**Hand-over note: visit to the field-trials contractor**

They watch crop plots for research stations and already string ropes over them. They want a robot that swings hand over hand along one rope with a camera looking down, so nobody walks in the plots. They rig and repair everything themselves at the field edge. They will take three a year.

**What is already there**
- Rope: 6 mm braided polyester, sloping up to about 6 degrees beside a hanging load.
- Camera: their handheld three-axis stabiliser with action camera and video transmitter, 0.39 kg together, with its own cells. The handle is 138 mm long and 34 to 36 mm thick where one holds it.

**What it must do**
- Move on by at least 0.8 m per swing, within 2 s from letting go to holding again.
- Stay within 1.7 m below the rope at every moment, because the crop starts there.
- Stay within 450 mm across the rope, to pass between irrigation lines.
- Weigh no more than 5 kg. One person hangs it up from a ladder.
- Each hand is pulled with 160 N before a robot leaves the workshop.
- A flat battery or a lost radio link must never drop it into the crop.
- A person beside the plot must be able to stop it from a hand-held button.
- The camera must see the crop straight below, on the move and parked.
- It works on dry days, in dust and full sun, in air up to 40 °C. They take it in when it rains.
- Batteries are changed on site with nothing more than a hex key.

**Money**

They can pay if parts and workshop time stay near €5,000 a robot, with no tooling bill on top. How we make it and whom we buy from is open.

## Design

**What the rope and the crop allow**

1. **Arm length: 711 mm from centre joint to rope.** With both arms leaning 40° from plumb, a 0.8 m step needs 0.8 / (2 sin 40°) = 0.62 m. In mid-swing both arms can hang straight down, and the fingertips reach about 0.06 m past the rope line, so the crop allows (1.70 − 0.06) / 2 = 0.82 m. At 30° lean the step would need 0.80 m, right at that limit. The pins sit 718 mm out, so the hands stand 2 × 718 × sin 40° = 923 mm apart.

2. **Load cases.** I aim at 3.8 kg, but the pieces add up to an estimated 4.3 kg, so I size with that. Hanging still is 42 N. A swing pulls an estimated 80 N on one hand, and the 160 N test doubles it.

**Turning the arms without winding up the wires**

3. **One motor, at the centre joint.** A motor in each hand loses, because a rope gives it nothing to turn against. The free arm and hand, about 1.16 kg with their centre some 0.39 m out, ask 4.4 N m when held level. A 24 V, 90 W gearmotor at 53:1 gives 0.1 × 53 × 0.85 = 4.5 N m rated and 5.3 N m peak. A swing turns the joint 200° in 1.1 s, about 185°/s on average, against 610°/s free.

4. **The box hangs loose on the centre axis.** Each arm turns a full circle every two swings, and a box fixed to one would carry the camera round with it. The box rides on a 30 × 42 × 7 and a 15 × 24 × 5 bearing and rights itself by its payload's weight. A 0.2 mm grease film damps the sway.

5. **Three self-powered units.** Wires along the arms would wind up too. The box and both hands have their own packs and talk by radio. Only the motor and encoder leads pass a joint that turns right round, through a slip ring.

**Arms that step round the box**

6. **Square tube, 12 × 2 mm, 6061-T6.** The roots sit 152 mm off the rope's plane and the hands sit in it. At 160 N the tube sees 160 × 152 / 231 mm³ = 105 MPa, and an estimated 145 MPa in the bend, against a yield of 240. A 1 mm wall gives 163 MPa before the bend adds its share. The tube is bent in the T4 temper at 24 mm radius and then aged to T6, since hard tube may crack there.

7. **12 mm stubs into keyed, clamped root blocks.** At the block's edge 160 N × 121 mm / 170 mm³ = 114 MPa before notches, and 228 MPa if they double it. So the shaft is 420 stainless, which yields near 345 MPa even unhardened, and the fixed boss 7075-T6, near 500. The shaft's two 6001 bearings stand 17 mm apart, and the inner one takes 160 × 108 / 17 = 1.0 kN, under its static rating of about 2.4 kN. An Oldham coupling keeps the shaft's tilt out of the gearhead.

**Holding on with a dead battery**

8. **Hang on a pin, clamp only against sliding.** Carrying 160 N by friction of 0.2 on two faces needs a 400 N clamp. Instead an 8 mm pin of 7075 crosses the 7 mm throat above the rope. Parked, the leaning arms pull each hand along the rope with about 21 N × tan 40° = 18 N. A sprung jaw presses the rope on an anvil with about 42 N, so the friction needed is 18 / (2 × 42 + 21) = 0.17. A swing begins with all 42 N on one hand: 42 × cos 40° × sin 40° = 21 N along the rope and 25 N on the pin, so 21 / (84 + 25) = 0.19. That is too close to 0.2 to count on; if the hand slips in the test, the jaw needs a stiffer spring.

9. **A crank that locks past dead centre.** The jaw and the test load turn the left finger open with 2 × 42 × 72 + 160 × 25.5 = 10,100 N mm, 10 N m. A standard servo stalls at 2 N m, so it cannot hold the fingers directly. It turns a 12 mm crank, and a 52 mm bronze link shuts the finger. Shut, the crank rests on a stop 6° past dead centre, so load presses it harder shut. Module 1 gears with 51 teeth bring the other finger along.

10. **Metal round the lock.** The link pushes with 10,100 / 19.1 = 530 N at the test load. An aluminium frame ties the crank's journal to both finger pivots, so that thrust stays out of the ABS plates. A 3 mm hex key in the crank opens a dead hand.

**Keeping the lens down**

11. **The customer's stabiliser, lashed in a printed saddle under the box.** With handle level and lens down, its pan axis lines up with tilt. Pan is therefore held still, and roll and tilt keep the lens plumb. Whether it takes these angles from the box's controller is to be asked of the buyer.

**Stopping**

12. **A stop receiver in each unit.** The button or a lost link clears a latch without software. In a hand this cuts the servo's supply, and a locked hand stays locked. In the box it brakes the motor on a resistor. A hand may open only while the other reports its lock shut and its rope seated.

**Making three a year**

€5,000 a robot and no tooling bill rule out moulds and castings.

- Fingers, hand bases, trays, saddle, servo blocks: printed ASA, which stands sun. Fingers have hollow cells under a 2 mm skin.
- Hand plates and box covers: laser-cut ABS, which also lets radio through.
- Box floors, tops, root blocks, tees, lock frames: milled 6061. The box's top is separate from its floor, so the drive lies in from above.
- Hubs, sleeve, boss, shaft, cups: turned.
- Finger gears: hard-anodised 6061, since they carry the lock.
- Bought: gearmotor with absolute encoder, coupling, slip ring, bearings, servos, packs, stop receivers, sensors, dowels, screws, ladder cord.
- Leads: keyed plugs for packs, motor and encoder. Under the drive the leads pass low places in the seam ribs, below a guard on the battery tray.

**Putting it together**

1. Fit bearings, spacers and shaft in the hub; screw the hub to the near end plates and the cap to the hub; glue on the damper cup.
2. Build gearmotor, bulkhead, coupling and sleeve. Plug in motor and encoder at the sleeve's mouth, then push the boss home. The leads have slack to draw it off again. Grease the damper cup, slide this drive onto the hub and tighten the coupling.
3. Fit clips, boards and battery tray to the floor, and lay in the drive.
4. Close the top, far end and covers; slide in the pack.
5. Build each hand on its servo plate and close it with the plain plate. Screw the servo down last, once the crank's bearing has centred it.
6. Fit the payload plate and lash on the stabiliser.
7. Bolt arms to root blocks and hands to arms; fit them on the stubs with keys and eye bolts.
8. Pair the radios, set the encoder's zero, pull each hand with 160 N, try the stop.

**Against the brief**

- Step of 0.8 m: met, 0.92 m.
- 2 s a move: to be tested; planned at 0.30 + 1.08 + 0.28 = 1.66 s.
- 1.7 m below the rope: met, 1.49 m with both arms straight down.
- 450 mm across: met hanging plumb, 386 mm over the eye bolts; a 2.6° sideways lean uses up the rest, so sway in wind is to be measured, and plain bolts fitted if it is more.
- 5 kg: to be weighed; estimated 4.3 kg, half a kilo over my own aim.
- 160 N a hand: to be tested on every hand.
- No drop without power: to be tested; the lock needs no current.
- Stop button: to be tested.
- Camera straight down: missed for a moment in each swing, when the free arm passes under the box and through the picture. Both hands must reach the same rope, so I see no cheap cure and ask the buyer before release: will a picture covered for that moment do, or must the layout of arms and camera change? Parked, the view is clear of the arms. Keeping the lens plumb is to be tested: the box may sway 45 to 50°, and the picture's heading turns with the rope.
- Dust, sun, 40 °C: to be tested. Only the bearings are sealed. Dry days spare the slip ring and gears rain but not dust, so they need covers if it harms them. Sunlight embrittles the ABS hand plates and box covers, which must be painted or cut from ASA.
- Rope and stabiliser: both fit by size; grip on a dusty rope is to be tested.
- Battery change: the main pack slides out through the end window once its strap is off. The hand packs, reached from the open sides, are to be tried.
- €5,000: not costed; parts and workshop hours must be priced before release. One centre motor, stock servos and tool-free processes serve it.
- Repair at the field edge: to be tried; the rope pin and jaw pin are glued in, so spare fingers must go along, with their gears already pressed on.

Still open: holding an arm level uses nearly all the rated torque, so a swing's torque must be worked out and the gear ratio raised if it falls short; the centre joint has no hard stop against one hand striking the other, and needs one; the servo briefly exceeds its rated 1 N m while shutting, so it must give way to a stronger one if it stalls or overheats in the tests. Running time on the 24 Wh main pack is unknown.

I don't accept that without current an arm can swing down on whoever stands on the ladder. The centre joint has no holding brake, and even with one the whole robot would swing about the hand still on the rope. So each robot comes with 6 m of 4 mm nylon cord. Whoever is on the ladder ties it tightly round the arm, between the hand base and the nearest bolt that holds the hand to the arm. The base keeps it from slipping off over the hand, and the bolt's nut from sliding along the arm once the hand hangs below the centre joint. The cord then takes two turns round the rope and is made fast to a rung within reach from the ground. Only after that may anyone let go of that arm or open its hand. From the ground, standing clear of the arm's path, one person lets the arm down slowly: at a friction of 0.2 even the robot's whole 42 N leaves only 42 / e^(0.2 × 4π) = 3.4 N to hold. The cord comes off only when both hands are locked on the rope or the arm hangs straight down. Whether the turns also stay in place against the 18 N along the rope is to be tried, with nobody underneath, before any robot is released. The cord stays with the ladder, so the model doesn't show it.

design.py (build123d, millimetres) builds the pieces and their assembly, and ends with product, the parts list, where each made piece names the folder of its shop programs. Its other words: bodies: what moves as one, the first standing still; joins: how the copies of a body hold; joints: a tree, each at 0 in the pose drawn; stops: copies that meet at the end of a range; loops: pins that close a linkage; couples: gears, screws, belts and cables; springs: their two ends; cables: drawn only; order: each copy with the way it comes from, and how far; show: about six seconds of the product at work; stands: false if it is held, hung or bolted down; mounted: what a wall, door or bench holds; yearly: how many are made in a year; spec: the ratings, loads, sizes and flows of such a product; drives: what moves each axis; tools: tool points with their payload. Part 1 of 4:

FILE: design.py
import math

from build123d import *


# ---- Stance. X runs along the drive box, Y along the rope.
ROPE_Z, ROPE_D, SAG = 679, 6, 6
ROPE_TAIL, ROPE_BEHIND, ROPE_AHEAD = 150, 360, 1080  # beyond the hands
LEAN = 40  # of each arm from plumb
PIVOT_S = 637  # centre axis to the finger pivots
GRIP_Y = 81  # finger pivots to the rope pin
GRIP_S = PIVOT_S + GRIP_Y

# ---- Screw sizes: clearance hole, head across and high, key
CLEAR, FITTED_M4 = {3: 3.4, 4: 4.5, 6: 6.6}, 4.1
BUTTON = {3: (5.7, 1.65, 2), 4: (7.6, 2.2, 2.5)}
CAP = {3: (5.5, 3, 2.5), 4: (7, 4, 3)}
SINK_D, BORE_D = 6.72, 6  # countersink and counterbore for M3
INSERT_D, INSERT_L, INSERT_HOLE = 4, 5, 7
LEAD_IN, PILOT_PLAY, SLIP_PLAY = 0.5, 0.02, 0.015  # plays on the radius
SEAT_PRESS = 0.01  # bearing seats m5 and M7, on the diameter
TAP_DRILL = {3: 2.5, 4: 3.3, 5: 4.2, 6: 5}

# ---- Box
BOX_X, BOX_Y, BOX_Z = 95, 70, 34.5  # half sizes, without the covers
END_T, COVER_T = 6, 2
DECK_X = BOX_X - END_T
DECK_T, SKIN, RIB, LIP, BOSS_L, BOSS_W, BEVEL = 9, 1.5, 6, 13, 7, 8, 7
SCALLOP_L, SCALLOP_Z, LIP_POCKET, POCKET_R = 29, 4, (154, 20), 5.5  # the ribs are low between their screws, and the lips thin between theirs
LIP_POCKET_Y = BOX_Y - BEVEL - 1 - LIP_POCKET[1] / 2
SCREW_H, EDGE_THREAD = 5.5, (8, 10)  # edge screws, from a deck's outer face; tapped and drilled depth
SCREW_Z = BOX_Z - SCREW_H
SEAM_XS = [39 * k for k in range(-2, 3)]
SCALLOP_XS = [(a + b) / 2 for a, b in zip(SEAM_XS, SEAM_XS[1:])]
VENT_PITCH, VENT_W, VENT_L, CORNER_R = 43, 8, 16, 2.5
TAB_X, TAB_ROOT, TAB_TIP, TAB_R, NOTCH_W = 65, 8, 5, 2.2, 10.6
COVER_X = DECK_X - BOSS_L / 2
FRONT_SCREW_Y, REAR_SCREW_Y, REAR_COVER_Z = -32, 61.5, 18
WINDOW_Y, WINDOW_Z, LUG_Y, LUG_Z, SLOT_Y = (-63, -26), 30, -38, 23, (35, 55)
SWITCH_X, SWITCH_Z, SWITCH_HOLE = -74, 10, (19.2, 12.9)

# ---- Centre joint. The gearmotor rides with the far arm and turns the near arm; the box hangs on both, damped, under the axis.
SHAFT_D, KEY_W, KEY_SEAT, KEY_TOP = 12, 4, 3.5, 7.8  # DIN 6885 key 4 x 4
BEARING_D, BEARING_W, SPACER_L, COLLAR_D, COLLAR_L = 28, 8, 9, 16, 3  # bearings 6001-2RS
NEAR_BEARING, NEAR_BEARING_X, FAR_BEARING, FAR_BEARING_X = (42, 30, 7), 79, (24, 15, 5), 113.5  # 6806-2RS and 6802-2RS: outside, bore, width; from the box's middle
HUB_D, HUB_L, SPIGOT_D, SPIGOT_L, LIP_D, RECESS_D = 46, 18, 32, 10, 24, 27
HUB_BOLT_R, HUB_BORE_DEPTH, CAP_BOLT_R, CAP_T, CAP_SPIGOT = 19, 4.5, 17.5, 7, 1
CAP_BORE, CAP_BORE_DEPTH, CAP_GROOVE_Z, CAP_GROOVE, CAP_THREAD = 17, 3.2, 4, (0.8, 0.3), (6, 8)
INNER_SPACER, OUTER_SPACER = (COLLAR_D, SHAFT_D + 0.1, SPACER_L), (BEARING_D - 0.1, LIP_D, SPACER_L)
BEARING_XS = [BOX_X - BEARING_W, BOX_X + SPACER_L]
GEAR_FACE_X, BULKHEAD_T, BULKHEAD_SPIGOT, CUP_BORE, KEY_HOLE_D = 46, 8, 7, 40.6, 5
CUP_L = NEAR_BEARING_X + NEAR_BEARING[2] + LEAD_IN - GEAR_FACE_X
HEAD_D, HEAD_L, HEAD_PILOT, HEAD_BOLT_R, HEAD_SHAFT, HEAD_KEY = 42, 44, 28, 17.5, 20, 12  # 42 mm planetary gearhead flange
MOTOR_D, MOTOR_L, ENCODER_D, ENCODER_L, RATIO = 35, 71, 22, 12, 53
COUPLING_D, COUPLING_L, COUPLING_HUB, COUPLING_SCREWS = 26, 32, 12, (7, 24)
COUPLING_X = BEARING_XS[0] - COLLAR_L - COUPLING_L
SHAFT_X, STUB_X = 70, 145  # the shaft's inner end; where shaft and boss end in the root blocks
KEY_L, INNER_KEY_X, OUTER_KEY_X, EYE_THREAD, EYE_DRILL = 10, 78, 128, 12, 15
BOSS_X, BOSS_WEB_X, BOSS_FLANGE_X, BOSS_FACE_X, BOSS_HOLLOW, BOSS_NECK, STUB_FILLET = 72, 82, 85, 87, 34, 17, 0.8
WIRE_HOLE_D, WIRE_HOLE_R, WIRE_BUSH_BORE = 5.5, 14, 4.7
SLEEVE_D, SLEEVE_BORE, SLEEVE_VENT_D, SLEEVE_VENT_ZS = 46, 43, 10, (35, 60)
SLEEVE_L = BOSS_FLANGE_X + GEAR_FACE_X + BULKHEAD_SPIGOT
FAR_HUB_L, FAR_HUB_SPIGOT, FAR_HUB_FLANGE, FAR_HUB_BORE, FAR_HUB_LIP, END_FLOAT = 25, 3, 4, 26, 21.5, 0.4
DRUM_D, DRUM_L, BRUSH_Z, BRUSH_HOLE, BRUSH_FOOT_T, BRUSH_SCREWS = 25, 16, 10.5, 12, 2.5, [(18.5, -7), (18.5, 7)]  # slip ring
ACCESS_ANGLE = 2 * LEAN - 90
DAMPER_D, DAMPER_L, DAMPER_WEB, DAMPER_FILM = 49, 10, 2, 0.2  # damping grease of 12 Pa s in the film gives 0.035 N m s, half of the box's critical damping
MOTOR_PLUG, ENCODER_PLUG, PLUG_R, PLUG_X, PLUG_ANGLES = (13, 6.2, 3.6), (10, 6.8, 3.5), 11.3, 74, (250, 60)  # in the boss's hollow, round the encoder

# ---- Arms
ROOT_X, BEND_S, ARM_BEND, BEND_R, TUBE, TUBE_R, WALL = 152, 191, 45, 24, 12, 0.5, 2
WRIST_S, WRIST_HOLES, TUBE_END_S = 487, (455, 475), 484
BLOCK_S, BLOCK_T, BLOCK_OUT, BLOCK_BODY, BLOCK_IN, CLAMP_R = 14, 12, 8, 19, 31, 9
ROOT_BOLT_S, CLAMP_X, CLAMP_S, SLIT, FORK_PLAY = 7, 25, 9.8, 1.5, 0.2
PLUG, WRIST_PLUG_L = TUBE - 2 * WALL - 0.2, 38
EYE_OD, EYE_WIRE, EYE_X, EYE_SHANK, EYE_COLLAR = 32, 6.5, 17, 25, 17
TEE_HALF, TEE_T, TEE_R, CHEEK_T, CHEEK_L = 42, 6, 3.2, 2.5, 40
LIMITER_D, LIMITER_HEAD, LIMITER_HEAD_T = 6, 9, 1  # headed sleeves that take the tee screws' clamp

# ---- Hand. Origin between the finger pivots, y toward the fingertips, z toward the servo's plate.
PIVOT_X, GAP, PLATE_T = 25.5, 24.5, 3
PLATE_OUT = GAP + PLATE_T
WRIST_Y = WRIST_S - PIVOT_S
PLATE_W, HEAD_W, PLATE_TOP, HEAD_R, SHOULDER_Y, WAIST_Y, BLEND_R = 44, 56, 30, 28, -34, -47, 18
BASE_H = 14
BASE_XS = [25.4 * (k - 1.5) for k in range(4)]
BASE_Y = WRIST_Y + BASE_H / 2
POST_L, POST_W, POST_PITCH, POST_THREAD = 12, 6, 6, (7, 9)
POSTS = [(0, 22, 90), (41.5, -30.5, 30), (-41.5, -30.5, -30)]  # x, y, angle
PIN_D, PIN_L, BUSH_D, BUSH_FLANGE, BUSH_NOSE, BUSH_PROUD, BUSH_PLAY, FLANGE_T = 6, 55, 12, 14, 10, 0.5, 0.3, 1.5
GEAR_LEAD_IN = 0.3
PIN_PLAY, RUN_PLAY, PIN_PRESS, BUSH_PRESS = 0.08, 0.05, 0.02, 0.08  # on the diameter
LINER_D, LINER_PRESS, LINER_BORE, LINER_FLANGE, LINER_FLANGE_T, PIVOT_LINER_L, CRANK_LINER_L = 8, 0.04, 6.03, 12, 1, 7, 4  # flanged plain bearings ISO 3547, in seats H7
FRAME_R, FRAME_T, FRAME_BOSS, LINER_PLAY, RELEASE_HOLE = 8, 1.5, 13, 0.2, 7
SIGHT_HOLE = (2, -4)
SERVO_Y, SERVO_L, SERVO_W, SERVO_H, SERVO_BACK = -49, 40, 20, 38, 31.5  # standard servo, holes 48 x 10
SERVO_AXIS = (10, SERVO_Y)
TAB_Z, TAB_T, HORN_Z, HORN_T, HORN_D, HORN_BOLT_R, HORN_PILOT = 4.5, 2.5, -14.5, 3, 20, 7, 6
TAB_HOLES = [(x, SERVO_Y + y) for x in (-24, 24) for y in (-5, 5)]
BLOCK_TOP_HOLES, BRACKET_TOP_HOLES = [(-25, SERVO_Y + y) for y in (-5, 5)], [(25, SERVO_Y + y) for y in (-10, 10)]
BRACKET_HOLES = BLOCK_TOP_HOLES + BRACKET_TOP_HOLES
BRACKET_T, BRACKET_W, BLOCK_W, SERVO_PLAY, SERVO_FLOAT, LEAD_WAY, WASHER_T = 9, 29, 19, 0.6, 0.75, 6, 0.5
FINGER_Z, FINGER_HUB, FINGER_BOLTS = 16, 18, [(0, 12), (0, -12)]
THROAT, FINGER_OUT, BAR_Y, BAR_TOP, BAR_TIP, BAR_REACH, BAR_ROOM, LAP = 3.5, 35, 93, 103, 3, 8, 3.5, 0.7
SENSOR_AT, SENSOR_D, SENSOR_L, BEAM_Z, SENSOR_RECESS, LEAD_Y, LEAD_WINDOW = (11.5, 124), 5, 7, 5, (20, 11, 1.5), 110, (6, 8)
BAND_Y, BAND_W, BAND_T, GROOVE = 85, 6.5, 1.2, 1
PEG, PEG_D, PEG_KNOB, PEG_ROOM, PEG_GAP, PEG_BACK, CLEAT_Y, CLEAT_L, CLEAT_W, CLEAT_H = (24, 45), 4, 6, 6, 3.5, 32, 8, 20, 4, 7
# The robot hangs on a level, knurled pin; under it a sprung jaw clamps the rope on an anvil with 42 N, whatever the load. Lengths from the throat's middle.
ROPE_PIN_D, ROPE_PIN_TIP, SHANK_D, SHANK_END, KNURL_END, CONE = 8, 2.5, 6, -26, 5, (17, 31)
PIN_WAY_Y, PIN_WAY_END, SHELL, BAND_OPENING = GRIP_Y - ROPE_PIN_D / 2 - 0.6, 23, 2, 18
ANVIL_Y, ANVIL_D, ANVIL_L, ANVIL_BORE, SEAT_SENSOR_D, SEAT_SENSOR_L, SEAT_SENSOR_GAP = 70, 12, 6, 4.2, 4, 9, 2
JAW_PIVOT, JAW_PIN_D, JAW_PIN_L, JAW_T, JAW_PLAY, JAW_HUB, JAW_FACE, JAW_BACK = (11.5, 57), 3, 24, 6, 0.5, 3.5, (68.5, 76), 9
JAW_TAIL, JAW_TAIL_W, JAW_TONGUE, JAW_GROOVE, JAW_GROOVE_PITCH = 11, 4, (3, 4), 0.7, 2.6
JAW_GROOVES = [(JAW_T + side * JAW_GROOVE_PITCH) / 2 for side in (-1, 1)]
JAW_REST, JAW_BACK_STOP = 14, -4  # without the rope it stands 3.4 further in, which is more than the lock's play and the rope's give
SPRING_Y, SPRING_D, SPRING_WIRE, SPRING_COILS, SPRING_L, SPRING_FREE, SPRING_ROOM = 69, 10.5, 1.4, 10, 23, 35, 11.2  # 4.5 N a mm
FINGER_CELLS = [[(31.5, -14), (35.5, -11.5), (37, -8), (41.5, -4), (41.5, 16), (31.5, 16)], [(20.5, 18), (41.5, 18), (41.5, 29), (38, 37), (24, 37), (24, 25)],
                [(9.5, 0), (12, -8.5), (17, -13), (19.5, -13), (19.5, 13), (17, 13), (12, 8.5)], [(21.5, 106.5), (33, 106.5), (33, 114), (19.5, 134), (13, 130.5), (21.5, 114.5)]]
JAW_CELLS = [[(25.5, 53), (33, 53), (33, 61.4), (25.5, 61.4)], [(33, 104.5), (21.5, 104.5), (21.5, PIN_WAY_Y), (33, PIN_WAY_Y)]]
PIN_CELLS = [[(12.5, 53), (33, 53), (33, 75.5), (15, 75.5), (15, 61.5), (7, 61.5)], [(33, 104.5), (21.5, 104.5), (21.5, 101), (13.5, 101), (13.5, 90), (6.5, 90), (6.5, 86.5), (33, 86.5)]]
FINGER_DRAINS = [(PEG_BACK - 1.5, 15, 108), (20.5, 12, 18.5)]
MODULE, TEETH, GEAR_T, BACKLASH = 1, 51, 4, 0.1
GEAR_WINDOW, GEAR_WINDOW_R, GEAR_WINDOW_W = (-35, 70), 14, 13  # start and sweep
GEAR_EYE_R, GEAR_EYE_D = 13, 12
CRANK_R, CRANK_SHUT, CRANK_TRAVEL, CRANK_T, CRANK_DISC, CRANK_NOSE, CRANK_W = 12, 150, 98, 5.5, 11.5, 20, 10
JOURNAL_L, JOURNAL_CHAMFER, CRANK_PLAY, PILOT_DEPTH, RELEASE_KEY, KEY_PLAY = 7, 0.5, 0.5, 2.5, 3, 0.06
LINK_L, LINK_EYE, LINK_W, LINK_T, LINK_GAP, ROCKER_R, FINGER_OPEN = 52, 9, 6, 2.5, 0.25, 20, 40.2
LINK_PIN_D, LINK_PIN_L, ROCKER_PIN_L, LINK_EYE_BORE = 5, 8, 45, 5.03
GEAR_OUT = FINGER_Z + GEAR_T
LINK_Z = -GEAR_OUT - LINK_GAP - LINK_T
PIVOT_BOSS_H, CRANK_BOSS_H = (GAP - GEAR_OUT - play - LINER_FLANGE_T for play in (LINER_PLAY, CRANK_PLAY))
MAGNET_D, MAGNET_SEAT = 2, 2.1
STOP_HOLES, STOP_BOSS, STOP_Z, LOCK_U, LOCK_D, LOCK_L, LOCK_GAP = [(-24, -36), (-24, -62.5)], 4, -13, 16, 4, 9, 2.5
TRAY_Z, TRAY_T, TRAY_HALF, TRAY_TOP, FOOT_T = -7.5, 2.5, 36, -68, 3
CELL, CELL_AT, STRAP_W, STRAP_T = (56, 29, 14), (-8, -82), 10, 1
HAND_BOARD_Y, HAND_RECEIVER_Y = -93, -116
YELLOW_PLUG, WHITE_PLUGS = (-42, -92, -17), [(-47, -40, -2), (43, -88, 17)]

# ---- Boards, battery and payload
BOARD_T, CONTROLLER, DRIVER = 1.6, (84, 44), (58, 38)
CONTROLLER_HOLES, DRIVER_HOLES = [(x, y) for x in (-27, 27) for y in (-18, 9)], [(x, y) for x in (-25, 25) for y in (-15, 12)]
CONTROLLER_AT, DRIVER_AT, STANDOFF_L, STANDOFF_D = (27, 47.5), (-47, 45), 12, 4.2
AERIAL_STANDOFF_L = 25  # keeps the controller's aerial 15 from all metal, behind the plastic cover
CONTROLLER_PLUGS = {"battery": (1, -14.6), "lock": (1, -4.5), "sense B": (1, 5), "stop": (1, 15.5), "servo": (-1, -14.2), "sense A": (-1, -1.5)}  # edge, y
SIGNAL_PLUG, SOCKET_PEG_D = (-23, -2), 3
SOCKET_PEGS = [(edge * (CONTROLLER[0] / 2 - 4.59), y) for edge, y in (CONTROLLER_PLUGS[name] for name in ("battery", "servo"))]  # Molex Micro-Fit 43650
DRIVER_PLUGS = {"battery": (-13, 14), "switch": (7, 13.5), "motor": (10, -12), "supply": (25, -6), "signals": (-6, -13.5)}
BRIDGE_AT, HEAT_BOSS_W, HEAT_PAD_T = (DRIVER_PLUGS["motor"][0], -1), 14, 3.5  # the motor's bridge is cooled through the board and a soft pad, squeezed onto a boss of the floor
PACK, PACK_AT, PACK_PITCH, PACK_FLOOR, PACK_WALL = (76, 35, 36), (-38, -44.5), (40, 20), 3, 2  # in line with the far end's window, through which it slides out
PACK_Z, PACK_RIM, PAD_T = -26.5, 7, 2
GUARD_T, GUARD_X, GUARD_KNEE, GUARD_Y, GUARD_TOP, GUARD_SILL, LUG_ROOM = 1.25, (-88, -17), 14, 28, 22, -16, (11, 19)
CLIP, CLIP_WAY = (8, 11, 5.5), (8.6, 3.3)  # cable clips: length, width, height, and the way through them
FRONT_CLIPS, REAR_CLIPS = [(-68, -24, 90), (7, -46, 90)], [(-82, 31, 90), (14, 38, 0), (62, 38, 0)]  # x, y, angle
PACK_PLUG, BALANCE_PLUG, RECEIVER, RECEIVER_X = (-99, -56, 10), (-93, -33, 2), (36, 24, 8), 45
PAYLOAD_HOLES, CLINCH_D = [(x, y) for x in (-9, 16) for y in (-63, -31)], 5.4  # payload face: four M4 on 25 x 32
PAYLOAD_X, PAYLOAD_Y, PAYLOAD_T, PAYLOAD_GAP, PAYLOAD_LIP, LIP_ANGLE, LIP_R = (-17, 42), (-84, -22), 1.5, 6, 9, 30, 3
PAYLOAD_SLOT, PAYLOAD_SLOT_AT = (26, 5), (4.5, -62)
PAYLOAD_Z = -BOX_Z - PAYLOAD_GAP - PAYLOAD_T

# ---- Stabiliser. Origin on its pan axis, y along the handle toward the camera.
GIMBAL_AT, GIMBAL_YAW, GIMBAL_DIP, GIMBAL_PAN, GIMBAL_ROLL = (50, 16, -75), -15, -5, -4, 39
GRIP_R, NECK_R, HANDLE_L = 17, 18, 144
ROLL_Y, ROLL_Z, ROLL_R, TILT_X, TILT_Z, TILT_R = 48, -49, 15.5, 69, 13, 17
CAMERA_X, CAMERA_W, CAMERA_Z, RADIO_X = (-20, 28), 41, (-20, 4), 52
SOCKET_X, CAMERA_TAB, TRIPOD_D, CAMERA_CLAMP, SEAM = 19, 1.5, 6.35, (30, 18, 3), 0.6
CORD_D, CORD_Y, HANDLE_BAND_Y, LASH_RISE = 4, -22, -52, 6.5
KNOTS = [(32, -39, -99), (70, -18, -50), (81, -16, -48)]
SADDLE_Y, SADDLE_W, SADDLE_HOLES, SEAT_DEPTH = (-92, -13.5), 17, (-84, -64), 1.5

UP = (Align.CENTER, Align.CENTER, Align.MIN)
DOWN = (Align.CENTER, Align.CENTER, Align.MAX)
FLIP = Rot(180, 0, 0)


def polar(r, angle, centre=(0, 0)):
    return centre[0] + r * math.cos(math.radians(angle)), centre[1] + r * math.sin(math.radians(angle))


def bolt_circle(r, start=45):
    return [polar(r, start + 90 * k) for k in range(4)]


def corners(size, centre=(0, 0)):
    return [(centre[0] + i * size[0] / 2, centre[1] + j * size[1] / 2) for i in (-1, 1) for j in (-1, 1)]


def along(point, z, x=None):
    """A place at point whose z axis is z."""
    return Plane(point, z_dir=z, x_dir=x).location


def rounded(*points):
    """A closed outline through (x, y) or (x, y, corner radius)."""
    face = Face(Wire.make_polygon([p[:2] for p in points]))
    for x, y, r in (p for p in points if len(p) == 3):
        face = face.fillet_2d(r, [face.vertices().sort_by_distance((x, y, 0))[0]])
    return face if face.normal_at().Z > 0 else -face


def half_section(*points):
    """The half section (radius, z) of a round piece."""
    return Plane.XZ * rounded(*points)


def spot(location, *point):
    return list((location * Pos(*point)).position)


def way(location, *direction):
    return list((location * Pos(*direction)).position - location.position)


# Lock: shut, the rope's load pushes the link along itself and the crank onto its stop.
CRANK_PIN = polar(CRANK_R, CRANK_SHUT, SERVO_AXIS)
SPAN = math.dist(CRANK_PIN, (-PIVOT_X, 0))
ROCKER_ANGLE = math.degrees(math.atan2(CRANK_PIN[1], CRANK_PIN[0] + PIVOT_X) - math.acos((SPAN**2 + ROCKER_R**2 - LINK_L**2) / (2 * SPAN * ROCKER_R)))
ROCKER_PIN = polar(ROCKER_R, ROCKER_ANGLE, (-PIVOT_X, 0))
GEAR_PINS = [polar(ROCKER_R, side * ROCKER_ANGLE) for side in (-1, 1)]  # the pin is pressed into the gear that lies face down, and slips into the other
LINK_ANGLE = math.degrees(math.atan2(ROCKER_PIN[1] - CRANK_PIN[1], ROCKER_PIN[0] - CRANK_PIN[0]))
POST_HOLES = [polar(side * POST_PITCH / 2, angle, (x, y)) for x, y, angle in POSTS for side in (-1, 1)]
PLAIN_POST_HOLES = [POST_HOLES[k] for k in (0, 2, 4, 5)]
BASE_HOLES = [(x, BASE_Y) for x in BASE_XS]
PIVOTS = [(-PIVOT_X, 0), (PIVOT_X, 0)]
CONTROLLER_STANDOFFS, DRIVER_STANDOFFS = ([(at[0] + x, at[1] + y) for x, y in holes] for at, holes in ((CONTROLLER_AT, CONTROLLER_HOLES), (DRIVER_AT, DRIVER_HOLES)))
HEAT_BOSS_AT = spot(Pos(*DRIVER_AT), *BRIDGE_AT)[:2]
PACK_HOLES = corners(PACK_PITCH, PACK_AT)
HAND_BOARD = Pos(0, HAND_BOARD_Y) * Rot(0, 0, 180)  # aerial toward the wrist, clear of the pack
HAND_BOARD_HOLES = [spot(HAND_BOARD, *p)[:2] for p in CONTROLLER_HOLES]

ROPE_BEND = (ROPE_PIN_D + ROPE_D) / 2  # from the rope's middle to the pin's
GRIP_SPAN = GRIP_S * math.sin(math.radians(LEAN))
BOX = Pos(0, 0, ROPE_Z + ROPE_BEND - GRIP_S * math.cos(math.radians(LEAN)))
FAR = BOX * Rot(-LEAN, 0, 0)
NEAR = BOX * Rot(0, 0, 180) * Rot(-LEAN, 0, 0)
ARMS = [FAR, NEAR]
ROOTS = [arm * Pos(-ROOT_X, 0, 0) for arm in ARMS]
HANDS = [arm * Pos(0, 0, PIVOT_S) * Rot(90, 0, 0) for arm in ARMS]
FINGERS = [hand * side for hand in HANDS for side in (Pos(-PIVOT_X, 0, 0) * Rot(0, 180, 0), Pos(PIVOT_X, 0, 0))]
LEFT_FINGERS, RIGHT_FINGERS = FINGERS[::2], FINGERS[1::2]
CRANKS = [hand * Pos(*SERVO_AXIS, 0) * Rot(0, 0, CRANK_SHUT) for hand in HANDS]
DECKS = [BOX * Pos(0, 0, -BOX_Z), BOX * Pos(0, 0, BOX_Z) * Rot(0, 180, 0)]
ENDS = [BOX * along((side * DECK_X, 0, 0), (side, 0, 0), (0, 1, 0)) for side in (1, -1)]
HANDLE_IN_BOX = Pos(*GIMBAL_AT) * Rot(0, 0, GIMBAL_YAW) * Rot(GIMBAL_DIP, 0, 0)
HANDLE = BOX * HANDLE_IN_BOX
PAN = HANDLE * Rot(0, GIMBAL_PAN, 0)
ROLL = PAN * Pos(0, ROLL_Y, 0) * Rot(0, 0, GIMBAL_ROLL)
TILT = ROLL * Pos(0, 0, TILT_Z)
CAMERA_SOCKET = along((SOCKET_X, CAMERA_W / 2, sum(CAMERA_Z) / 2), (0, 1, 0), (1, 0, 0))
SADDLE_IN_BOX = Pos(*GIMBAL_AT[:2], PAYLOAD_Z) * Rot(0, 0, GIMBAL_YAW)
SADDLE_SCREWS = [spot(SADDLE_IN_BOX, 0, y, 0)[:2] for y in SADDLE_HOLES]
FRONT, REAR = (BOX * along((0, side * BOX_Y, 0), (0, side, 0), (1, 0, 0)) for side in (-1, 1))
FRONT_COVER_HOLES = corners((2 * COVER_X, 2 * SCREW_Z))
REAR_COVER_HOLES = corners((2 * BOX_X - END_T, 2 * REAR_COVER_Z))


def on_axis(x):
    """A place on the centre axis, fixed to the box."""
    return BOX * along((x, 0, 0), (1, 0, 0), (0, 1, 0))


def on_shaft(x, arm=NEAR):
    """A place on the centre axis, toward that arm's root; its x axis points to the key."""
    return arm * along((-x, 0, 0), (-1, 0, 0), (0, 0, -1))


def on_spine(x):
    """A place on the centre axis, fixed to the far arm; its z axis points to the near end."""
    return FAR * along((x, 0, 0), (1, 0, 0), (0, 0, -1))


def radial(angle, r, z=0):
    """A place r from the z axis that looks outward."""
    return Rot(0, 0, angle) * Pos(r, 0, z) * Rot(0, 90, 0)


def in_hollow(angle):
    """Where a plug lies beside the encoder, with its x axis round it."""
    return on_shaft(0, FAR) * radial(angle, PLUG_R, PLUG_X) * Rot(0, 0, 90)


def bulkhead_screws(d, face=0):
    return [radial(45 + 90 * k, d / 2, face + BULKHEAD_SPIGOT / 2) for k in range(4)]


def boss_screws(d, z=(BOSS_X + BOSS_FLANGE_X) / 2):
    return [radial(22.5 + 45 * k, d / 2, z) for k in range(8)]


HUB_SET_SCREWS = [radial(90 * k, HUB_D / 2, SPACER_L / 2) for k in range(4)]
KEY_HOLES = [radial(ACCESS_ANGLE, SLEEVE_D / 2, COUPLING_X - GEAR_FACE_X + z) for z in COUPLING_SCREWS]
SLEEVE_SCREWS = bulkhead_screws(SLEEVE_D, SLEEVE_L - BULKHEAD_SPIGOT) + boss_screws(SLEEVE_D, (BOSS_FLANGE_X - BOSS_X) / 2)
SLEEVE_VENTS = [radial(45 + 90 * k, SLEEVE_D / 2, z) for k in range(4) for z in SLEEVE_VENT_ZS]
WIRE_HOLES = [(0, side * WIRE_HOLE_R, BOSS_FACE_X) for side in (-1, 1)]
BRUSH_WINDOW = radial(0, SPIGOT_D / 2, BRUSH_Z)
FRONT_BOSSES = [(x, y) for x in (-COVER_X, COVER_X) for y in (BOSS_W / 2 - BOX_Y, FRONT_SCREW_Y)]
VENTS = [(k * VENT_PITCH, RIB + VENT_L / 2) for k in (-1, 0, 1)]
COVER_THREADS = [along((x, -BOX_Y, SCREW_H), (0, -1, 0)) for x in (-COVER_X, COVER_X)]
REAR_COVER_THREADS = [along((BOX_Y, z, END_T / 2), (1, 0, 0)) for z in (-REAR_COVER_Z, REAR_COVER_Z)]
FRONT_HUB_HOLES, FRONT_END_HOLES = bolt_circle(HUB_BOLT_R)[1:3], [(FRONT_SCREW_Y, z) for z in (SCREW_Z, -SCREW_Z)]
REAR_HUB_HOLES, FLUSH_HOLES = bolt_circle(HUB_BOLT_R)[::3], [(REAR_SCREW_Y, z, END_T) for z in (-SCREW_Z, SCREW_Z)]


def seam_holes(side):
    return [along((x, 0, SCREW_H), (0, side, 0)) for x in SEAM_XS]


def end_threads(y):
    return [along((side * DECK_X, y, SCREW_H), (side, 0, 0)) for side in (-1, 1)]


# ======== Box
def front_deck_outline():
    tabs = [p for x in (-TAB_X, TAB_X) for p in ((x - TAB_ROOT / 2, -BOX_Y, TAB_R), (x - TAB_TIP / 2, -BOX_Y - COVER_T), (x + TAB_TIP / 2, -BOX_Y - COVER_T), (x + TAB_ROOT / 2, -BOX_Y, TAB_R))]
    return rounded((-DECK_X, -BOX_Y), *tabs, (DECK_X, -BOX_Y), (DECK_X, 0), (-DECK_X, 0))


def scallops():  # they are the leads' ways under the drive
    with Locations([(x, 0, SCALLOP_Z) for x in SCALLOP_XS]):
        Box(SCALLOP_L, 2 * RIB, DECK_T, align=UP, mode=Mode.SUBTRACT)


def make_front_deck(floor):
    with BuildPart() as deck:
        extrude(front_deck_outline(), SKIN)
        with BuildSketch():  # seam rib and screw bosses
            with Locations((0, -RIB / 2)):
                Rectangle(2 * DECK_X, RIB)
            with Locations(FRONT_BOSSES):
                Rectangle(BOSS_L, BOSS_W)
        extrude(amount=DECK_T)
        scallops()
        with Locations(seam_holes(1)):
            Hole(CLEAR[3] / 2, RIB)
        with Locations(COVER_THREADS):
            Hole(3 / 2, BOSS_W)
        with Locations(end_threads(FRONT_SCREW_Y)):
            Hole(3 / 2, BOSS_L)
        if floor:  # seats of the clinch nuts and standoffs
            with Locations(PAYLOAD_HOLES):
                Hole(CLINCH_D / 2)
            with Locations(PACK_HOLES):
                Hole(STANDOFF_D / 2)
    return deck.part


def make_front_floor():
    return make_front_deck(True)


def make_front_top():
    return make_front_deck(False)


def rear_deck_outline():
    inner = 2 * VENT_PITCH - VENT_W / 2
    right = [(DECK_X, 0), (DECK_X, RIB), (inner, RIB, CORNER_R), (inner, RIB + VENT_L, CORNER_R), (DECK_X, RIB + VENT_L), (DECK_X, BOX_Y)]
    return rounded(*right, *[(-x, *rest) for x, *rest in reversed(right)])


def make_rear_deck(floor):
    with BuildPart() as deck:
        extrude(rear_deck_outline(), DECK_T)
        with Locations((0, RIB, SKIN)):  # hollow between seam rib and lip
            Box(2 * DECK_X, BOX_Y - LIP - RIB, DECK_T, align=(Align.CENTER, Align.MIN, Align.MIN), mode=Mode.SUBTRACT)
        with BuildSketch(Plane.XY.offset(SKIN)):
            with Locations((0, LIP_POCKET_Y)):
                RectangleRounded(*LIP_POCKET, POCKET_R)
        extrude(amount=DECK_T, mode=Mode.SUBTRACT)
        scallops()
        chamfer(deck.edges().filter_by(Axis.X).group_by(Axis.Z)[0].sort_by(Axis.Y)[-1], BEVEL)
        with BuildSketch():
            with Locations(VENTS):
                RectangleRounded(VENT_W, VENT_L, CORNER_R)
        extrude(amount=SKIN, mode=Mode.SUBTRACT)
        with Locations(seam_holes(-1)):
            Hole(3 / 2, RIB)
        with Locations(end_threads(REAR_SCREW_Y)):
            tapped(3, *EDGE_THREAD)
        if floor:  # boss under the motor's bridge, and seats of the boards' standoffs
            with Locations(Pos(*HEAT_BOSS_AT)):
                Box(HEAT_BOSS_W, HEAT_BOSS_W, DECK_T, align=UP)
            with Locations(CONTROLLER_STANDOFFS + DRIVER_STANDOFFS):
                Hole(STANDOFF_D / 2)
    return deck.part


def make_rear_floor():
    return make_rear_deck(True)


def make_rear_top():
    return make_rear_deck(False)


def end_plate_blank(rear):
    """Half an end wall, with x as the box's Y."""
    with BuildSketch() as blank:
        if rear:
            top = [(0, BOX_Z), (RIB, BOX_Z), (RIB, WINDOW_Z, 1), (RIB + VENT_L, WINDOW_Z, 1), (RIB + VENT_L, BOX_Z), (BOX_Y - BEVEL, BOX_Z), (BOX_Y, BOX_Z - BEVEL)]
            add(rounded(*top, *[(x, -y, *r) for x, y, *r in reversed(top)]))
            with Locations((sum(SLOT_Y) / 2, 0)):
                RectangleRounded(SLOT_Y[1] - SLOT_Y[0], 2 * WINDOW_Z, 1.5, mode=Mode.SUBTRACT)
        else:
            Rectangle(BOX_Y, 2 * BOX_Z, align=(Align.MAX, Align.CENTER))
            top = [(WINDOW_Y[0], WINDOW_Z, 1.5), (LUG_Y, WINDOW_Z, 1.5), (LUG_Y, LUG_Z, 3), (WINDOW_Y[1], LUG_Z, 3)]
            add(rounded(*top, *[(x, -y, r) for x, y, r in reversed(top)]), mode=Mode.SUBTRACT)
        Circle(SPIGOT_D / 2 + 0.1, mode=Mode.SUBTRACT)
    return blank.sketch


def make_front_end_plate():
    with BuildPart() as plate:
        extrude(end_plate_blank(False), END_T)
        with Locations(FRONT_HUB_HOLES):
            Hole(3 / 2)
        with Locations(FRONT_END_HOLES):
            Hole(CLEAR[3] / 2)
    return plate.part


def make_rear_end_plate():
    with BuildPart() as plate:
        extrude(end_plate_blank(True), END_T)
        with Locations(REAR_HUB_HOLES):
            Hole(3 / 2)
        with Locations(FLUSH_HOLES):  # flush screws into the rear decks
            CounterSinkHole(CLEAR[3] / 2, SINK_D / 2, counter_sink_angle=90)
        with Locations(REAR_COVER_THREADS):
            tapped(3, *EDGE_THREAD)
    return plate.part


def make_front_cover():
    with BuildPart() as cover:
        with BuildSketch():
            Rectangle(2 * BOX_X, 2 * BOX_Z)
            with Locations(corners((2 * TAB_X, 2 * BOX_Z))):
                Rectangle(NOTCH_W, 2 * SKIN + 0.5, mode=Mode.SUBTRACT)
        extrude(amount=COVER_T)
        with Locations(FRONT_COVER_HOLES):
            Hole(CLEAR[3] / 2)
    return cover.part


def make_rear_cover():  # with the main switch's opening
    with BuildPart() as cover:
        with BuildSketch():
            Rectangle(2 * BOX_X, 2 * (BOX_Z - BEVEL))
            with Locations((SWITCH_X, -SWITCH_Z)):
                Rectangle(*SWITCH_HOLE, mode=Mode.SUBTRACT)
        extrude(amount=COVER_T)
        with Locations(REAR_COVER_HOLES):
            Hole(CLEAR[3] / 2)
    return cover.part


def guard_section(top):
    """Across the box: a floor under the drive's drum, a slope, and with a top above the slope's end, a wall."""
    front, slope = PACK_AT[1] + PACK[1] / 2 + PACK_WALL, GUARD_T * math.tan(math.radians(22.5))
    rise = min(top - PACK_Z, GUARD_Y - GUARD_KNEE)
    y, z = GUARD_KNEE + rise, PACK_Z + rise
    end = [(y, top), (y - GUARD_T, top), (y - GUARD_T, z + slope)] if top > z else [(y - GUARD_T - slope, top)]
    return Plane.YZ * rounded((front, PACK_Z), (GUARD_KNEE, PACK_Z), (y, z), *end, (GUARD_KNEE - slope, PACK_Z + GUARD_T), (front, PACK_Z + GUARD_T))


def make_battery_tray():  # open toward the far end's window; behind it a guard keeps every lead off the turning drum
    length, width = PACK[:2]
    in_box = Pos(-PACK_AT[0], -PACK_AT[1], -PACK_Z)
    with BuildPart() as tray:
        with BuildSketch():
            with Locations((PACK_WALL / 2, 0)):
                Rectangle(length + PACK_WALL, width + 1 + 2 * PACK_WALL)
        extrude(amount=PACK_FLOOR + PACK_RIM)
        with Locations((0, 0, PACK_FLOOR)):
            Box(length, width + 1, PACK_RIM, align=UP, mode=Mode.SUBTRACT)
        with Locations((length / 2 + PACK_WALL / 2, 0, 0)):  # way for the strap
            Box(PACK_WALL, STRAP_W + 2, PACK_FLOOR + PACK_RIM, align=UP, mode=Mode.SUBTRACT)
        for top, end in ((GUARD_TOP, GUARD_X[1]), (GUARD_SILL, PACK_AT[0] + length / 2 + PACK_WALL)):  # low where the controller stands over it
            extrude(in_box * Pos(GUARD_X[0], 0, 0) * guard_section(top), end - GUARD_X[0], dir=(1, 0, 0))
        with BuildSketch(Plane(in_box * Pos(0, 0, PACK_Z))):  # rooms of the floor's lugs and screws
            with Locations([(x, 0) for x in SEAM_XS[1:3]]):
                Rectangle(*LUG_ROOM)
            with Locations((SEAM_XS[0] + LUG_ROOM[0] / 2, 0)):
                Rectangle(2 * LUG_ROOM[0], LUG_ROOM[1], align=(Align.MAX, Align.CENTER))
        extrude(amount=GUARD_T, mode=Mode.SUBTRACT)
        with Locations([(x - PACK_AT[0], y - PACK_AT[1], PACK_FLOOR) for x, y in PACK_HOLES]):
            CounterSinkHole(CLEAR[3] / 2, SINK_D / 2, counter_sink_angle=90)
    return tray.part


def payload_slot():
    with BuildSketch() as slot:
        with Locations(PAYLOAD_SLOT_AT):
            SlotOverall(*PAYLOAD_SLOT, rotation=90)
    return slot.sketch


def make_payload_plate():
    x0, x1 = PAYLOAD_X
    with BuildPart() as plate:
        with BuildSketch(Plane.XZ.offset(-PAYLOAD_Y[1])):
            with BuildLine():
                flat = Line((x0, PAYLOAD_T / 2), (x1, PAYLOAD_T / 2))
                bend = JernArc(flat @ 1, flat % 1, LIP_R + PAYLOAD_T / 2, LIP_ANGLE)
                PolarLine(bend @ 1, PAYLOAD_LIP, LIP_ANGLE)
            trace(line_width=PAYLOAD_T)
        extrude(amount=PAYLOAD_Y[1] - PAYLOAD_Y[0])
        fillet(plate.edges().filter_by(Axis.Z).group_by(Axis.X)[0], 3)
        extrude(payload_slot(), PAYLOAD_T, mode=Mode.SUBTRACT)
        with Locations(PAYLOAD_HOLES):
            Hole(CLEAR[4] / 2)
        with Locations([tuple(p) for p in SADDLE_SCREWS]):
            Hole(CLEAR[3] / 2)
    return plate.part


def make_saddle():  # seat of the stabiliser's handle
    seat = SADDLE_IN_BOX.inverse() * HANDLE_IN_BOX
    with BuildPart() as saddle:
        with BuildSketch():
            with Locations((0, sum(SADDLE_Y) / 2)):
                RectangleRounded(SADDLE_W, SADDLE_Y[1] - SADDLE_Y[0], 3)
        extrude(amount=-18)
        revolve(seat * handle_section(), Axis(seat.position, way(seat, 0, 1, 0)), mode=Mode.SUBTRACT)
        with BuildSketch(Plane(seat * Pos(0, 0, -SEAT_DEPTH) * Rot(0, -90, 0))):  # a land at each side of the seat
            add(handle_section())
        extrude(amount=SADDLE_W, both=True, mode=Mode.SUBTRACT)
        for y, r, width in ((CORD_Y, NECK_R, CORD_D), (HANDLE_BAND_Y, GRIP_R, 5)):  # grooves for the lashings
            with BuildSketch((Plane(seat * Pos(0, y, LASH_RISE) * Rot(90, 0, 0)))):
                Circle(2 * r)
                Circle(r, mode=Mode.SUBTRACT)
            extrude(amount=width / 2 + 0.5, both=True, mode=Mode.SUBTRACT)
        with Locations([(0, y) for y in SADDLE_HOLES]):
            Hole(INSERT_D / 2, INSERT_L + 1)
    return saddle.part


# ======== Centre joint
def tapped(d, depth, drilled):
    """A blind thread in the tap drill's hole, at each active place."""
    Hole(d / 2, depth)
    Hole(TAP_DRILL[d] / 2, drilled)


def key_seat(z):
    with BuildSketch(Plane((KEY_SEAT, 0, z), x_dir=(0, 0, 1), z_dir=(1, 0, 0))) as seat:
        SlotOverall(KEY_L, KEY_W)
    return seat.sketch


def hub_section():  # inside the box it carries the drive's near bearing
    c, r, spigot, seat = LEAD_IN, HUB_D / 2, SPIGOT_D / 2 - PILOT_PLAY, (BEARING_D - SEAT_PRESS) / 2
    journal, end = (NEAR_BEARING[1] - SEAT_PRESS) / 2, NEAR_BEARING_X - BOX_X
    shoulder = end + NEAR_BEARING[2]
    return half_section((LIP_D / 2, -SPIGOT_L), (RECESS_D / 2, -SPIGOT_L), (RECESS_D / 2, end), (journal - c, end), (journal, end + c), (journal, shoulder), (spigot - 0.3, shoulder),
                        (spigot, shoulder + 0.3), (spigot, 0), (r, 0), (r, HUB_L - c), (r - c, HUB_L), (seat + c, HUB_L), (seat, HUB_L - c), (seat, -BEARING_W), (LIP_D / 2, -BEARING_W))


def make_hub():
    with BuildPart() as hub:
        revolve(hub_section())
        with Locations([(*p, HUB_L) for p in bolt_circle(HUB_BOLT_R)]):  # under the cap
            CounterBoreHole(CLEAR[3] / 2, BORE_D / 2, HUB_BORE_DEPTH, HUB_L)
        with Locations([(*p, HUB_L) for p in bolt_circle(CAP_BOLT_R, 0)]):
            tapped(3, *CAP_THREAD)
        with Locations(HUB_SET_SCREWS):
            Hole(4 / 2, (HUB_D - LIP_D) / 2)
    return hub.part


def hub_cap_section():
    c, r, spigot = LEAD_IN, HUB_D / 2, BEARING_D / 2 - PILOT_PLAY
    return half_section((LIP_D / 2, -CAP_SPIGOT), (spigot - 0.3, -CAP_SPIGOT), (spigot, 0.3 - CAP_SPIGOT), (spigot, 0), (r - c, 0), (r, c), (r, CAP_T - 1), (r - 1, CAP_T),
                        (CAP_BORE / 2, CAP_T), (CAP_BORE / 2, 1), (LIP_D / 2, 1))


def make_hub_cap():
    with BuildPart() as cap:
        revolve(hub_cap_section())
        with BuildSketch(Plane.XZ):
            with Locations((HUB_D / 2, CAP_GROOVE_Z)):
                Rectangle(2 * CAP_GROOVE[1], CAP_GROOVE[0])
        revolve(mode=Mode.SUBTRACT)
        with Locations([(*p, CAP_T) for p in bolt_circle(CAP_BOLT_R, 0)]):  # bolt circle outside the bearing
            CounterBoreHole(CLEAR[3] / 2, BORE_D / 2, CAP_BORE_DEPTH)
    return cap.part


def ring_section(outer, inner, length):
    return half_section((inner / 2, 0), (outer / 2, 0), (outer / 2, length), (inner / 2, length))


def make_ring(outer, inner, length):
    with BuildPart() as ring:
        revolve(ring_section(outer, inner, length))
    return ring.part


def make_inner_spacer():
    return make_ring(*INNER_SPACER)


def make_outer_spacer():
    return make_ring(*OUTER_SPACER)


def output_shaft_section():
    c, seat, slip, collar = LEAD_IN, (SHAFT_D + SEAT_PRESS) / 2, SHAFT_D / 2 - SLIP_PLAY, BEARING_XS[0]
    journal = BEARING_XS[1] + BEARING_W
    return half_section((0, SHAFT_X), (slip - c, SHAFT_X), (slip, SHAFT_X + c), (slip, collar - COLLAR_L), (COLLAR_D / 2, collar - COLLAR_L), (COLLAR_D / 2, collar), (seat, collar),
                        (seat, journal), (slip, journal + 1), (slip, STUB_X - c), (slip - c, STUB_X), (0, STUB_X))


def make_output_shaft():  # z as the box's X
    with BuildPart() as shaft:
        revolve(output_shaft_section())
        for z in (INNER_KEY_X, OUTER_KEY_X):
            extrude(key_seat(z), KEY_W, mode=Mode.SUBTRACT)
        with Locations((0, 0, STUB_X)):
            tapped(6, EYE_THREAD, EYE_DRILL)
    return shaft.part


def drive_sleeve_section():
    c, r, bore = 0.3, SLEEVE_D / 2, SLEEVE_BORE / 2
    return half_section((bore + c, 0), (r, 0), (r, SLEEVE_L), (bore + c, SLEEVE_L), (bore, SLEEVE_L - c), (bore, c))


def make_drive_sleeve():  # takes the gearhead's torque to the far arm
    with BuildPart() as sleeve:
        revolve(drive_sleeve_section())
        with Locations(SLEEVE_SCREWS):
            Hole(CLEAR[3] / 2, 5)
        with Locations(SLEEVE_VENTS):
            Hole(SLEEVE_VENT_D / 2, 5)
    return sleeve.part


def motor_bulkhead_section():
    c, r, spigot, pilot = LEAD_IN, SLEEVE_D / 2, SLEEVE_BORE / 2 - PILOT_PLAY, HEAD_PILOT / 2
    seat, shoulder = (NEAR_BEARING[0] - SEAT_PRESS) / 2, NEAR_BEARING_X - GEAR_FACE_X
    return half_section((pilot + c, 0), (spigot - c, 0), (spigot, c), (spigot, BULKHEAD_SPIGOT), (r, BULKHEAD_SPIGOT), (r, CUP_L), (seat + c, CUP_L), (seat, CUP_L - c), (seat, shoulder),
                        (CUP_BORE / 2, shoulder), (CUP_BORE / 2, BULKHEAD_T), (pilot, BULKHEAD_T), (pilot, c))


def make_motor_bulkhead():  # a cup round the coupling, which rides on the hub's inner end
    with BuildPart() as bulkhead:
        revolve(motor_bulkhead_section())
        with Locations([(*p, BULKHEAD_T) for p in bolt_circle(HEAD_BOLT_R, 0)]):
            Hole(CLEAR[3] / 2, BULKHEAD_T)
        with Locations(bulkhead_screws(SLEEVE_BORE)):
            Hole(3 / 2, SLEEVE_BORE / 2)
        with Locations(KEY_HOLES):  # for the coupling's hex key
            Hole(KEY_HOLE_D / 2, 5)
    return bulkhead.part


def damper_cup_section():
    """z = 0 lies on the end plates."""
    c, r, bore, seat = 0.3, DAMPER_D / 2, SLEEVE_D / 2 + DAMPER_FILM, SPIGOT_D / 2
    return half_section((seat + c, 0), (r, 0), (r, DAMPER_L), (bore + c, DAMPER_L), (bore, DAMPER_L - c), (bore, DAMPER_WEB), (seat, DAMPER_WEB), (seat, c))


def make_damper_cup():  # glued on the hub's spigot, over the tips of its screws; a film of grease on the bulkhead damps the box's sway
    with BuildPart() as cup:
        revolve(damper_cup_section())
        with Locations([(*p, DAMPER_WEB) for p in bolt_circle(HUB_BOLT_R)]):
            Hole(CLEAR[3] / 2, DAMPER_WEB)
    return cup.part


def fixed_boss_section():
    c, r, spigot, slip, shoulder = LEAD_IN, SLEEVE_D / 2, SLEEVE_BORE / 2 - PILOT_PLAY, SHAFT_D / 2 - SLIP_PLAY, ROOT_X - BLOCK_IN
    journal = (FAR_BEARING[1] + SEAT_PRESS) / 2
    return half_section((0, BOSS_WEB_X), (BOSS_HOLLOW / 2, BOSS_WEB_X), (BOSS_HOLLOW / 2, BOSS_X), (spigot - c, BOSS_X), (spigot, BOSS_X + c), (spigot, BOSS_FLANGE_X), (r, BOSS_FLANGE_X),
                        (r, BOSS_FACE_X - c), (r - c, BOSS_FACE_X), (BOSS_NECK / 2, BOSS_FACE_X, 2.5), (BOSS_NECK / 2, FAR_BEARING_X), (journal, FAR_BEARING_X), (journal, shoulder - 0.3),
                        (journal - 0.3, shoulder), (slip, shoulder, STUB_FILLET), (slip, STUB_X - c), (slip - c, STUB_X), (0, STUB_X))

def make_fixed_boss():  # z as the distance from the box's middle; the key's seat lies on the side that the load compresses
    with BuildPart() as boss:
        revolve(fixed_boss_section())
        extrude(key_seat(OUTER_KEY_X), KEY_W, mode=Mode.SUBTRACT)
        with Locations(boss_screws(SLEEVE_BORE)):
            Hole(3 / 2, SLEEVE_BORE - BOSS_HOLLOW)
        with Locations(WIRE_HOLES):
            Hole(WIRE_HOLE_D / 2, BOSS_FACE_X - BOSS_WEB_X)
        with Locations((0, 0, STUB_X)):
            tapped(6, EYE_THREAD, EYE_DRILL)
    return boss.part


def far_hub_section():
    c, r, spigot, bore, seat = LEAD_IN, HUB_D / 2, SPIGOT_D / 2 - PILOT_PLAY, FAR_HUB_BORE / 2, (FAR_BEARING[0] + SEAT_PRESS) / 2
    mouth = FAR_BEARING_X - BOX_X
    lip = mouth + FAR_BEARING[2] + END_FLOAT
    return half_section((bore + c, -FAR_HUB_SPIGOT), (spigot - c, -FAR_HUB_SPIGOT), (spigot, c - FAR_HUB_SPIGOT), (spigot, 0), (r, 0), (r, FAR_HUB_FLANGE - c), (r - c, FAR_HUB_FLANGE),
                        (SPIGOT_D / 2, FAR_HUB_FLANGE), (SPIGOT_D / 2, FAR_HUB_L - 1), (SPIGOT_D / 2 - 1, FAR_HUB_L), (FAR_HUB_LIP / 2, FAR_HUB_L), (FAR_HUB_LIP / 2, lip), (seat, lip),
                        (seat, mouth), (bore, mouth - 1), (bore, c - FAR_HUB_SPIGOT))


def make_far_hub():  # hangs the box's far end on the boss, and houses the slip ring
    with BuildPart() as hub:
        revolve(far_hub_section())
        with Locations([(*p, FAR_HUB_FLANGE) for p in bolt_circle(HUB_BOLT_R)]):
            Hole(CLEAR[3] / 2, FAR_HUB_FLANGE)
        with Locations([(*p, FAR_HUB_FLANGE) for p in BRUSH_SCREWS]):
            Hole(3 / 2, FAR_HUB_FLANGE)
        with Locations(BRUSH_WINDOW):
            Hole(BRUSH_HOLE / 2, BRUSH_HOLE / 2)
    return hub.part


# ======== Arms. Origin on the centre axis, z along the arm.
ARM_PATH = [(0, -BLOCK_S), (0, BEND_S), (ROOT_X, BEND_S + ROOT_X / math.tan(math.radians(ARM_BEND))), (ROOT_X, TUBE_END_S)]
TEE_THREADS = [along((x, TEE_T, 0), (0, 1, 0)) for x in BASE_XS]
CHEEK_OUT = (TUBE + FORK_PLAY) / 2 + CHEEK_T
CHEEK_HOLES = [along((CHEEK_OUT, s - WRIST_S, 0), (1, 0, 0)) for s in WRIST_HOLES]


def eye_hole(width):
    return along((width / 2, 0, 0), (1, 0, 0))


def root_bolt_holes(width):
    return [along((0, width / 2, s), (0, 1, 0)) for s in (-ROOT_BOLT_S, ROOT_BOLT_S)]


def wrist_holes(width, x, start):
    """Both ways, so that a hand can be turned by a quarter."""
    return [along((x + i * width / 2, j * width / 2, s - start), (i, j, 0)) for s in WRIST_HOLES for i, j in ((1, 0), (0, 1))]


def make_arm():  # 12 x 2 square tube
    with BuildPart() as arm:
        with BuildLine(Plane.XZ) as path:
            FilletPolyline(ARM_PATH, radius=BEND_R)
        with BuildSketch(Plane.XY.offset(-BLOCK_S)):
            RectangleRounded(TUBE, TUBE, TUBE_R)
            Rectangle(TUBE - 2 * WALL, TUBE - 2 * WALL, mode=Mode.SUBTRACT)
        sweep(path=path.line)
        root_holes(TUBE)
        with Locations(wrist_holes(TUBE, ROOT_X, 0)):
            Hole(FITTED_M4 / 2, TUBE)
    return arm.part


def root_holes(width):
    with Locations(eye_hole(width)):
        Hole(CLEAR[6] / 2, width)
    with Locations(root_bolt_holes(width)):  # fitted: these bolts and the fork's floor take the crank's moment
        Hole(FITTED_M4 / 2, width)


def make_root_plug():
    with BuildPart() as plug:
        Box(PLUG, PLUG, 2 * BLOCK_S)
        root_holes(PLUG)
    return plug.part


def make_wrist_plug():
    with BuildPart() as plug:
        Box(PLUG, PLUG, WRIST_PLUG_L, align=DOWN)
        with Locations(wrist_holes(PLUG, 0, TUBE_END_S)):
            Hole(FITTED_M4 / 2, PLUG)
    return plug.part


def clamp_outline():
    return rounded((-CLAMP_R, BLOCK_S), (-CLAMP_R, -CLAMP_R - 1.5, CLAMP_R - 1), (CLAMP_R, -CLAMP_R - 1.5, CLAMP_R - 1), (CLAMP_R, BLOCK_S))


def make_root_block():
    with BuildPart() as block:
        with Locations((-BLOCK_OUT, 0, 0)):
            Box(BLOCK_OUT + BLOCK_BODY, 2 * BLOCK_T, 2 * BLOCK_S, align=(Align.MIN, Align.CENTER, Align.CENTER))
        extrude(Plane.YZ.offset(BLOCK_BODY) * clamp_outline(), BLOCK_IN - BLOCK_BODY)
        with Locations((TUBE / 2, 0, 0)):  # fork for the arm
            Box(2 * TUBE, TUBE + FORK_PLAY, 2 * BLOCK_S, align=(Align.MAX, Align.CENTER, Align.CENTER), mode=Mode.SUBTRACT)
        with Locations(along((BLOCK_IN, 0, 0), (1, 0, 0))):
            CounterSinkHole(SHAFT_D / 2, SHAFT_D / 2 + STUB_FILLET, BLOCK_IN - TUBE / 2, counter_sink_angle=90)
        Box(BLOCK_IN, KEY_W, KEY_TOP, align=(Align.MIN, Align.CENTER, Align.MAX), mode=Mode.SUBTRACT)  # keyway
        Box(BLOCK_IN, SLIT, BLOCK_S, align=(Align.MIN, Align.CENTER, Align.MIN), mode=Mode.SUBTRACT)
        with Locations(root_bolt_holes(0)):
            Hole(FITTED_M4 / 2)
        with Locations(along((CLAMP_X, 0, CLAMP_S), (0, 1, 0))):
            Hole(CLEAR[4] / 2)
    return block.part


def tee_outline():
    fork = (TUBE + FORK_PLAY) / 2
    right = [(fork, 0, TEE_R), (fork, -CHEEK_L), (CHEEK_OUT, -CHEEK_L), (CHEEK_OUT, 0, TEE_R), (TEE_HALF, 0), (TEE_HALF, TEE_T)]
    return rounded(*right, *[(-x, *rest) for x, *rest in reversed(right)])


def make_wrist_tee():
    with BuildPart() as tee:
        extrude(tee_outline(), TUBE / 2, both=True)
        with Locations(CHEEK_HOLES):
            Hole(FITTED_M4 / 2, 2 * CHEEK_OUT)
        with Locations(TEE_THREADS):
            Hole(3 / 2, TEE_T + 1)
    return tee.part


# ======== Hand
HORN_SCREWS = [along((0, side * HORN_BOLT_R, 0), (0, 0, -1)) for side in (-1, 1)]
LOCK_MAGNET = along((LOCK_U, CRANK_W / 2, CRANK_T / 2), (0, 1, 0))
# In a finger's own frame. The beam's two heads face each other when the hand is open, and look past the rope pin.
SENSOR = along((SENSOR_AT[0] - PIVOT_X, SENSOR_AT[1], 0), (*polar(-1, FINGER_OPEN), 0), (0, 0, 1))
BEAM_HEADS = [SENSOR * Pos(side * BEAM_Z, 0) for side in (-1, 1)]  # left, right
ROPE_PIN, ANVIL = along((-PIVOT_X, GRIP_Y, 0), (-1, 0, 0)), along((ROPE_D / 2 - PIVOT_X, ANVIL_Y, 0), (-1, 0, 0))
JAW, JAW_SPRING = Pos(JAW_PIVOT[0] - PIVOT_X, JAW_PIVOT[1], 0), along((JAW_BACK - PIVOT_X, SPRING_Y, 0), (1, 0, 0))
FRAME_SEATS = [*PIVOTS, SERVO_AXIS]
POST_THREADS = [along((x * POST_PITCH / 2, 0, side * GAP), (0, 0, side)) for x in (-1, 1) for side in (-1, 1)]


def hand_plate_outline():
    right = [(PLATE_W, WRIST_Y, 1.5), (PLATE_W, WAIST_Y, BLEND_R), (HEAD_W, SHOULDER_Y, BLEND_R), (HEAD_W, PLATE_TOP, HEAD_R)]
    return rounded(*right, *[(-x, y, r) for x, y, r in reversed(right)])


def make_servo_plate():
    with BuildPart() as plate:
        extrude(hand_plate_outline(), PLATE_T)
        with BuildSketch():
            with Locations((0, SERVO_Y)):
                Rectangle(SERVO_L + 2 * SERVO_FLOAT, SERVO_W + 2 * SERVO_FLOAT)
            with Locations((SERVO_L / 2, SERVO_Y)):  # way for the servo's lead
                Rectangle(2 * LEAD_WAY, LEAD_WAY + 2)
        extrude(amount=PLATE_T, mode=Mode.SUBTRACT)
        with Locations(PIVOTS):
            Hole(BUSH_D / 2)
        with Locations(BASE_HOLES + POST_HOLES + [SIGHT_HOLE]):
            Hole(CLEAR[3] / 2)
        with Locations(BRACKET_HOLES):  # the servo floats until the crank's bush has centred it, and is screwed down last
            Hole(3 / 2 + SERVO_FLOAT)
    return plate.part


def make_plain_plate():
    with BuildPart() as plate:
        extrude(hand_plate_outline(), PLATE_T)
        with Locations(PIVOTS):
            Hole(BUSH_D / 2)
        with Locations(SERVO_AXIS):
            Hole(RELEASE_HOLE / 2)
        with Locations(BASE_HOLES + PLAIN_POST_HOLES + STOP_HOLES):
            Hole(CLEAR[3] / 2)
    return plate.part


def lock_frame_outline():
    with BuildSketch() as outline:
        add(rounded(*FRAME_SEATS))
        offset(amount=FRAME_R)
    return outline.sketch


def make_lock_frame():  # ties the crank's bearing to the pivots, so that the link's thrust stays out of the plastic; the link lies on it
    with BuildPart() as frame:
        extrude(lock_frame_outline(), FRAME_T)
        with Locations(PIVOTS):
            Cylinder(FRAME_BOSS / 2, PIVOT_BOSS_H, align=UP)
            Cylinder((BUSH_D - RUN_PLAY) / 2, PLATE_T, align=DOWN)
        with Locations(SERVO_AXIS):
            Cylinder(FRAME_BOSS / 2, CRANK_BOSS_H, align=UP)
        with Locations(FRAME_SEATS):
            Hole(LINER_D / 2)
    return frame.part
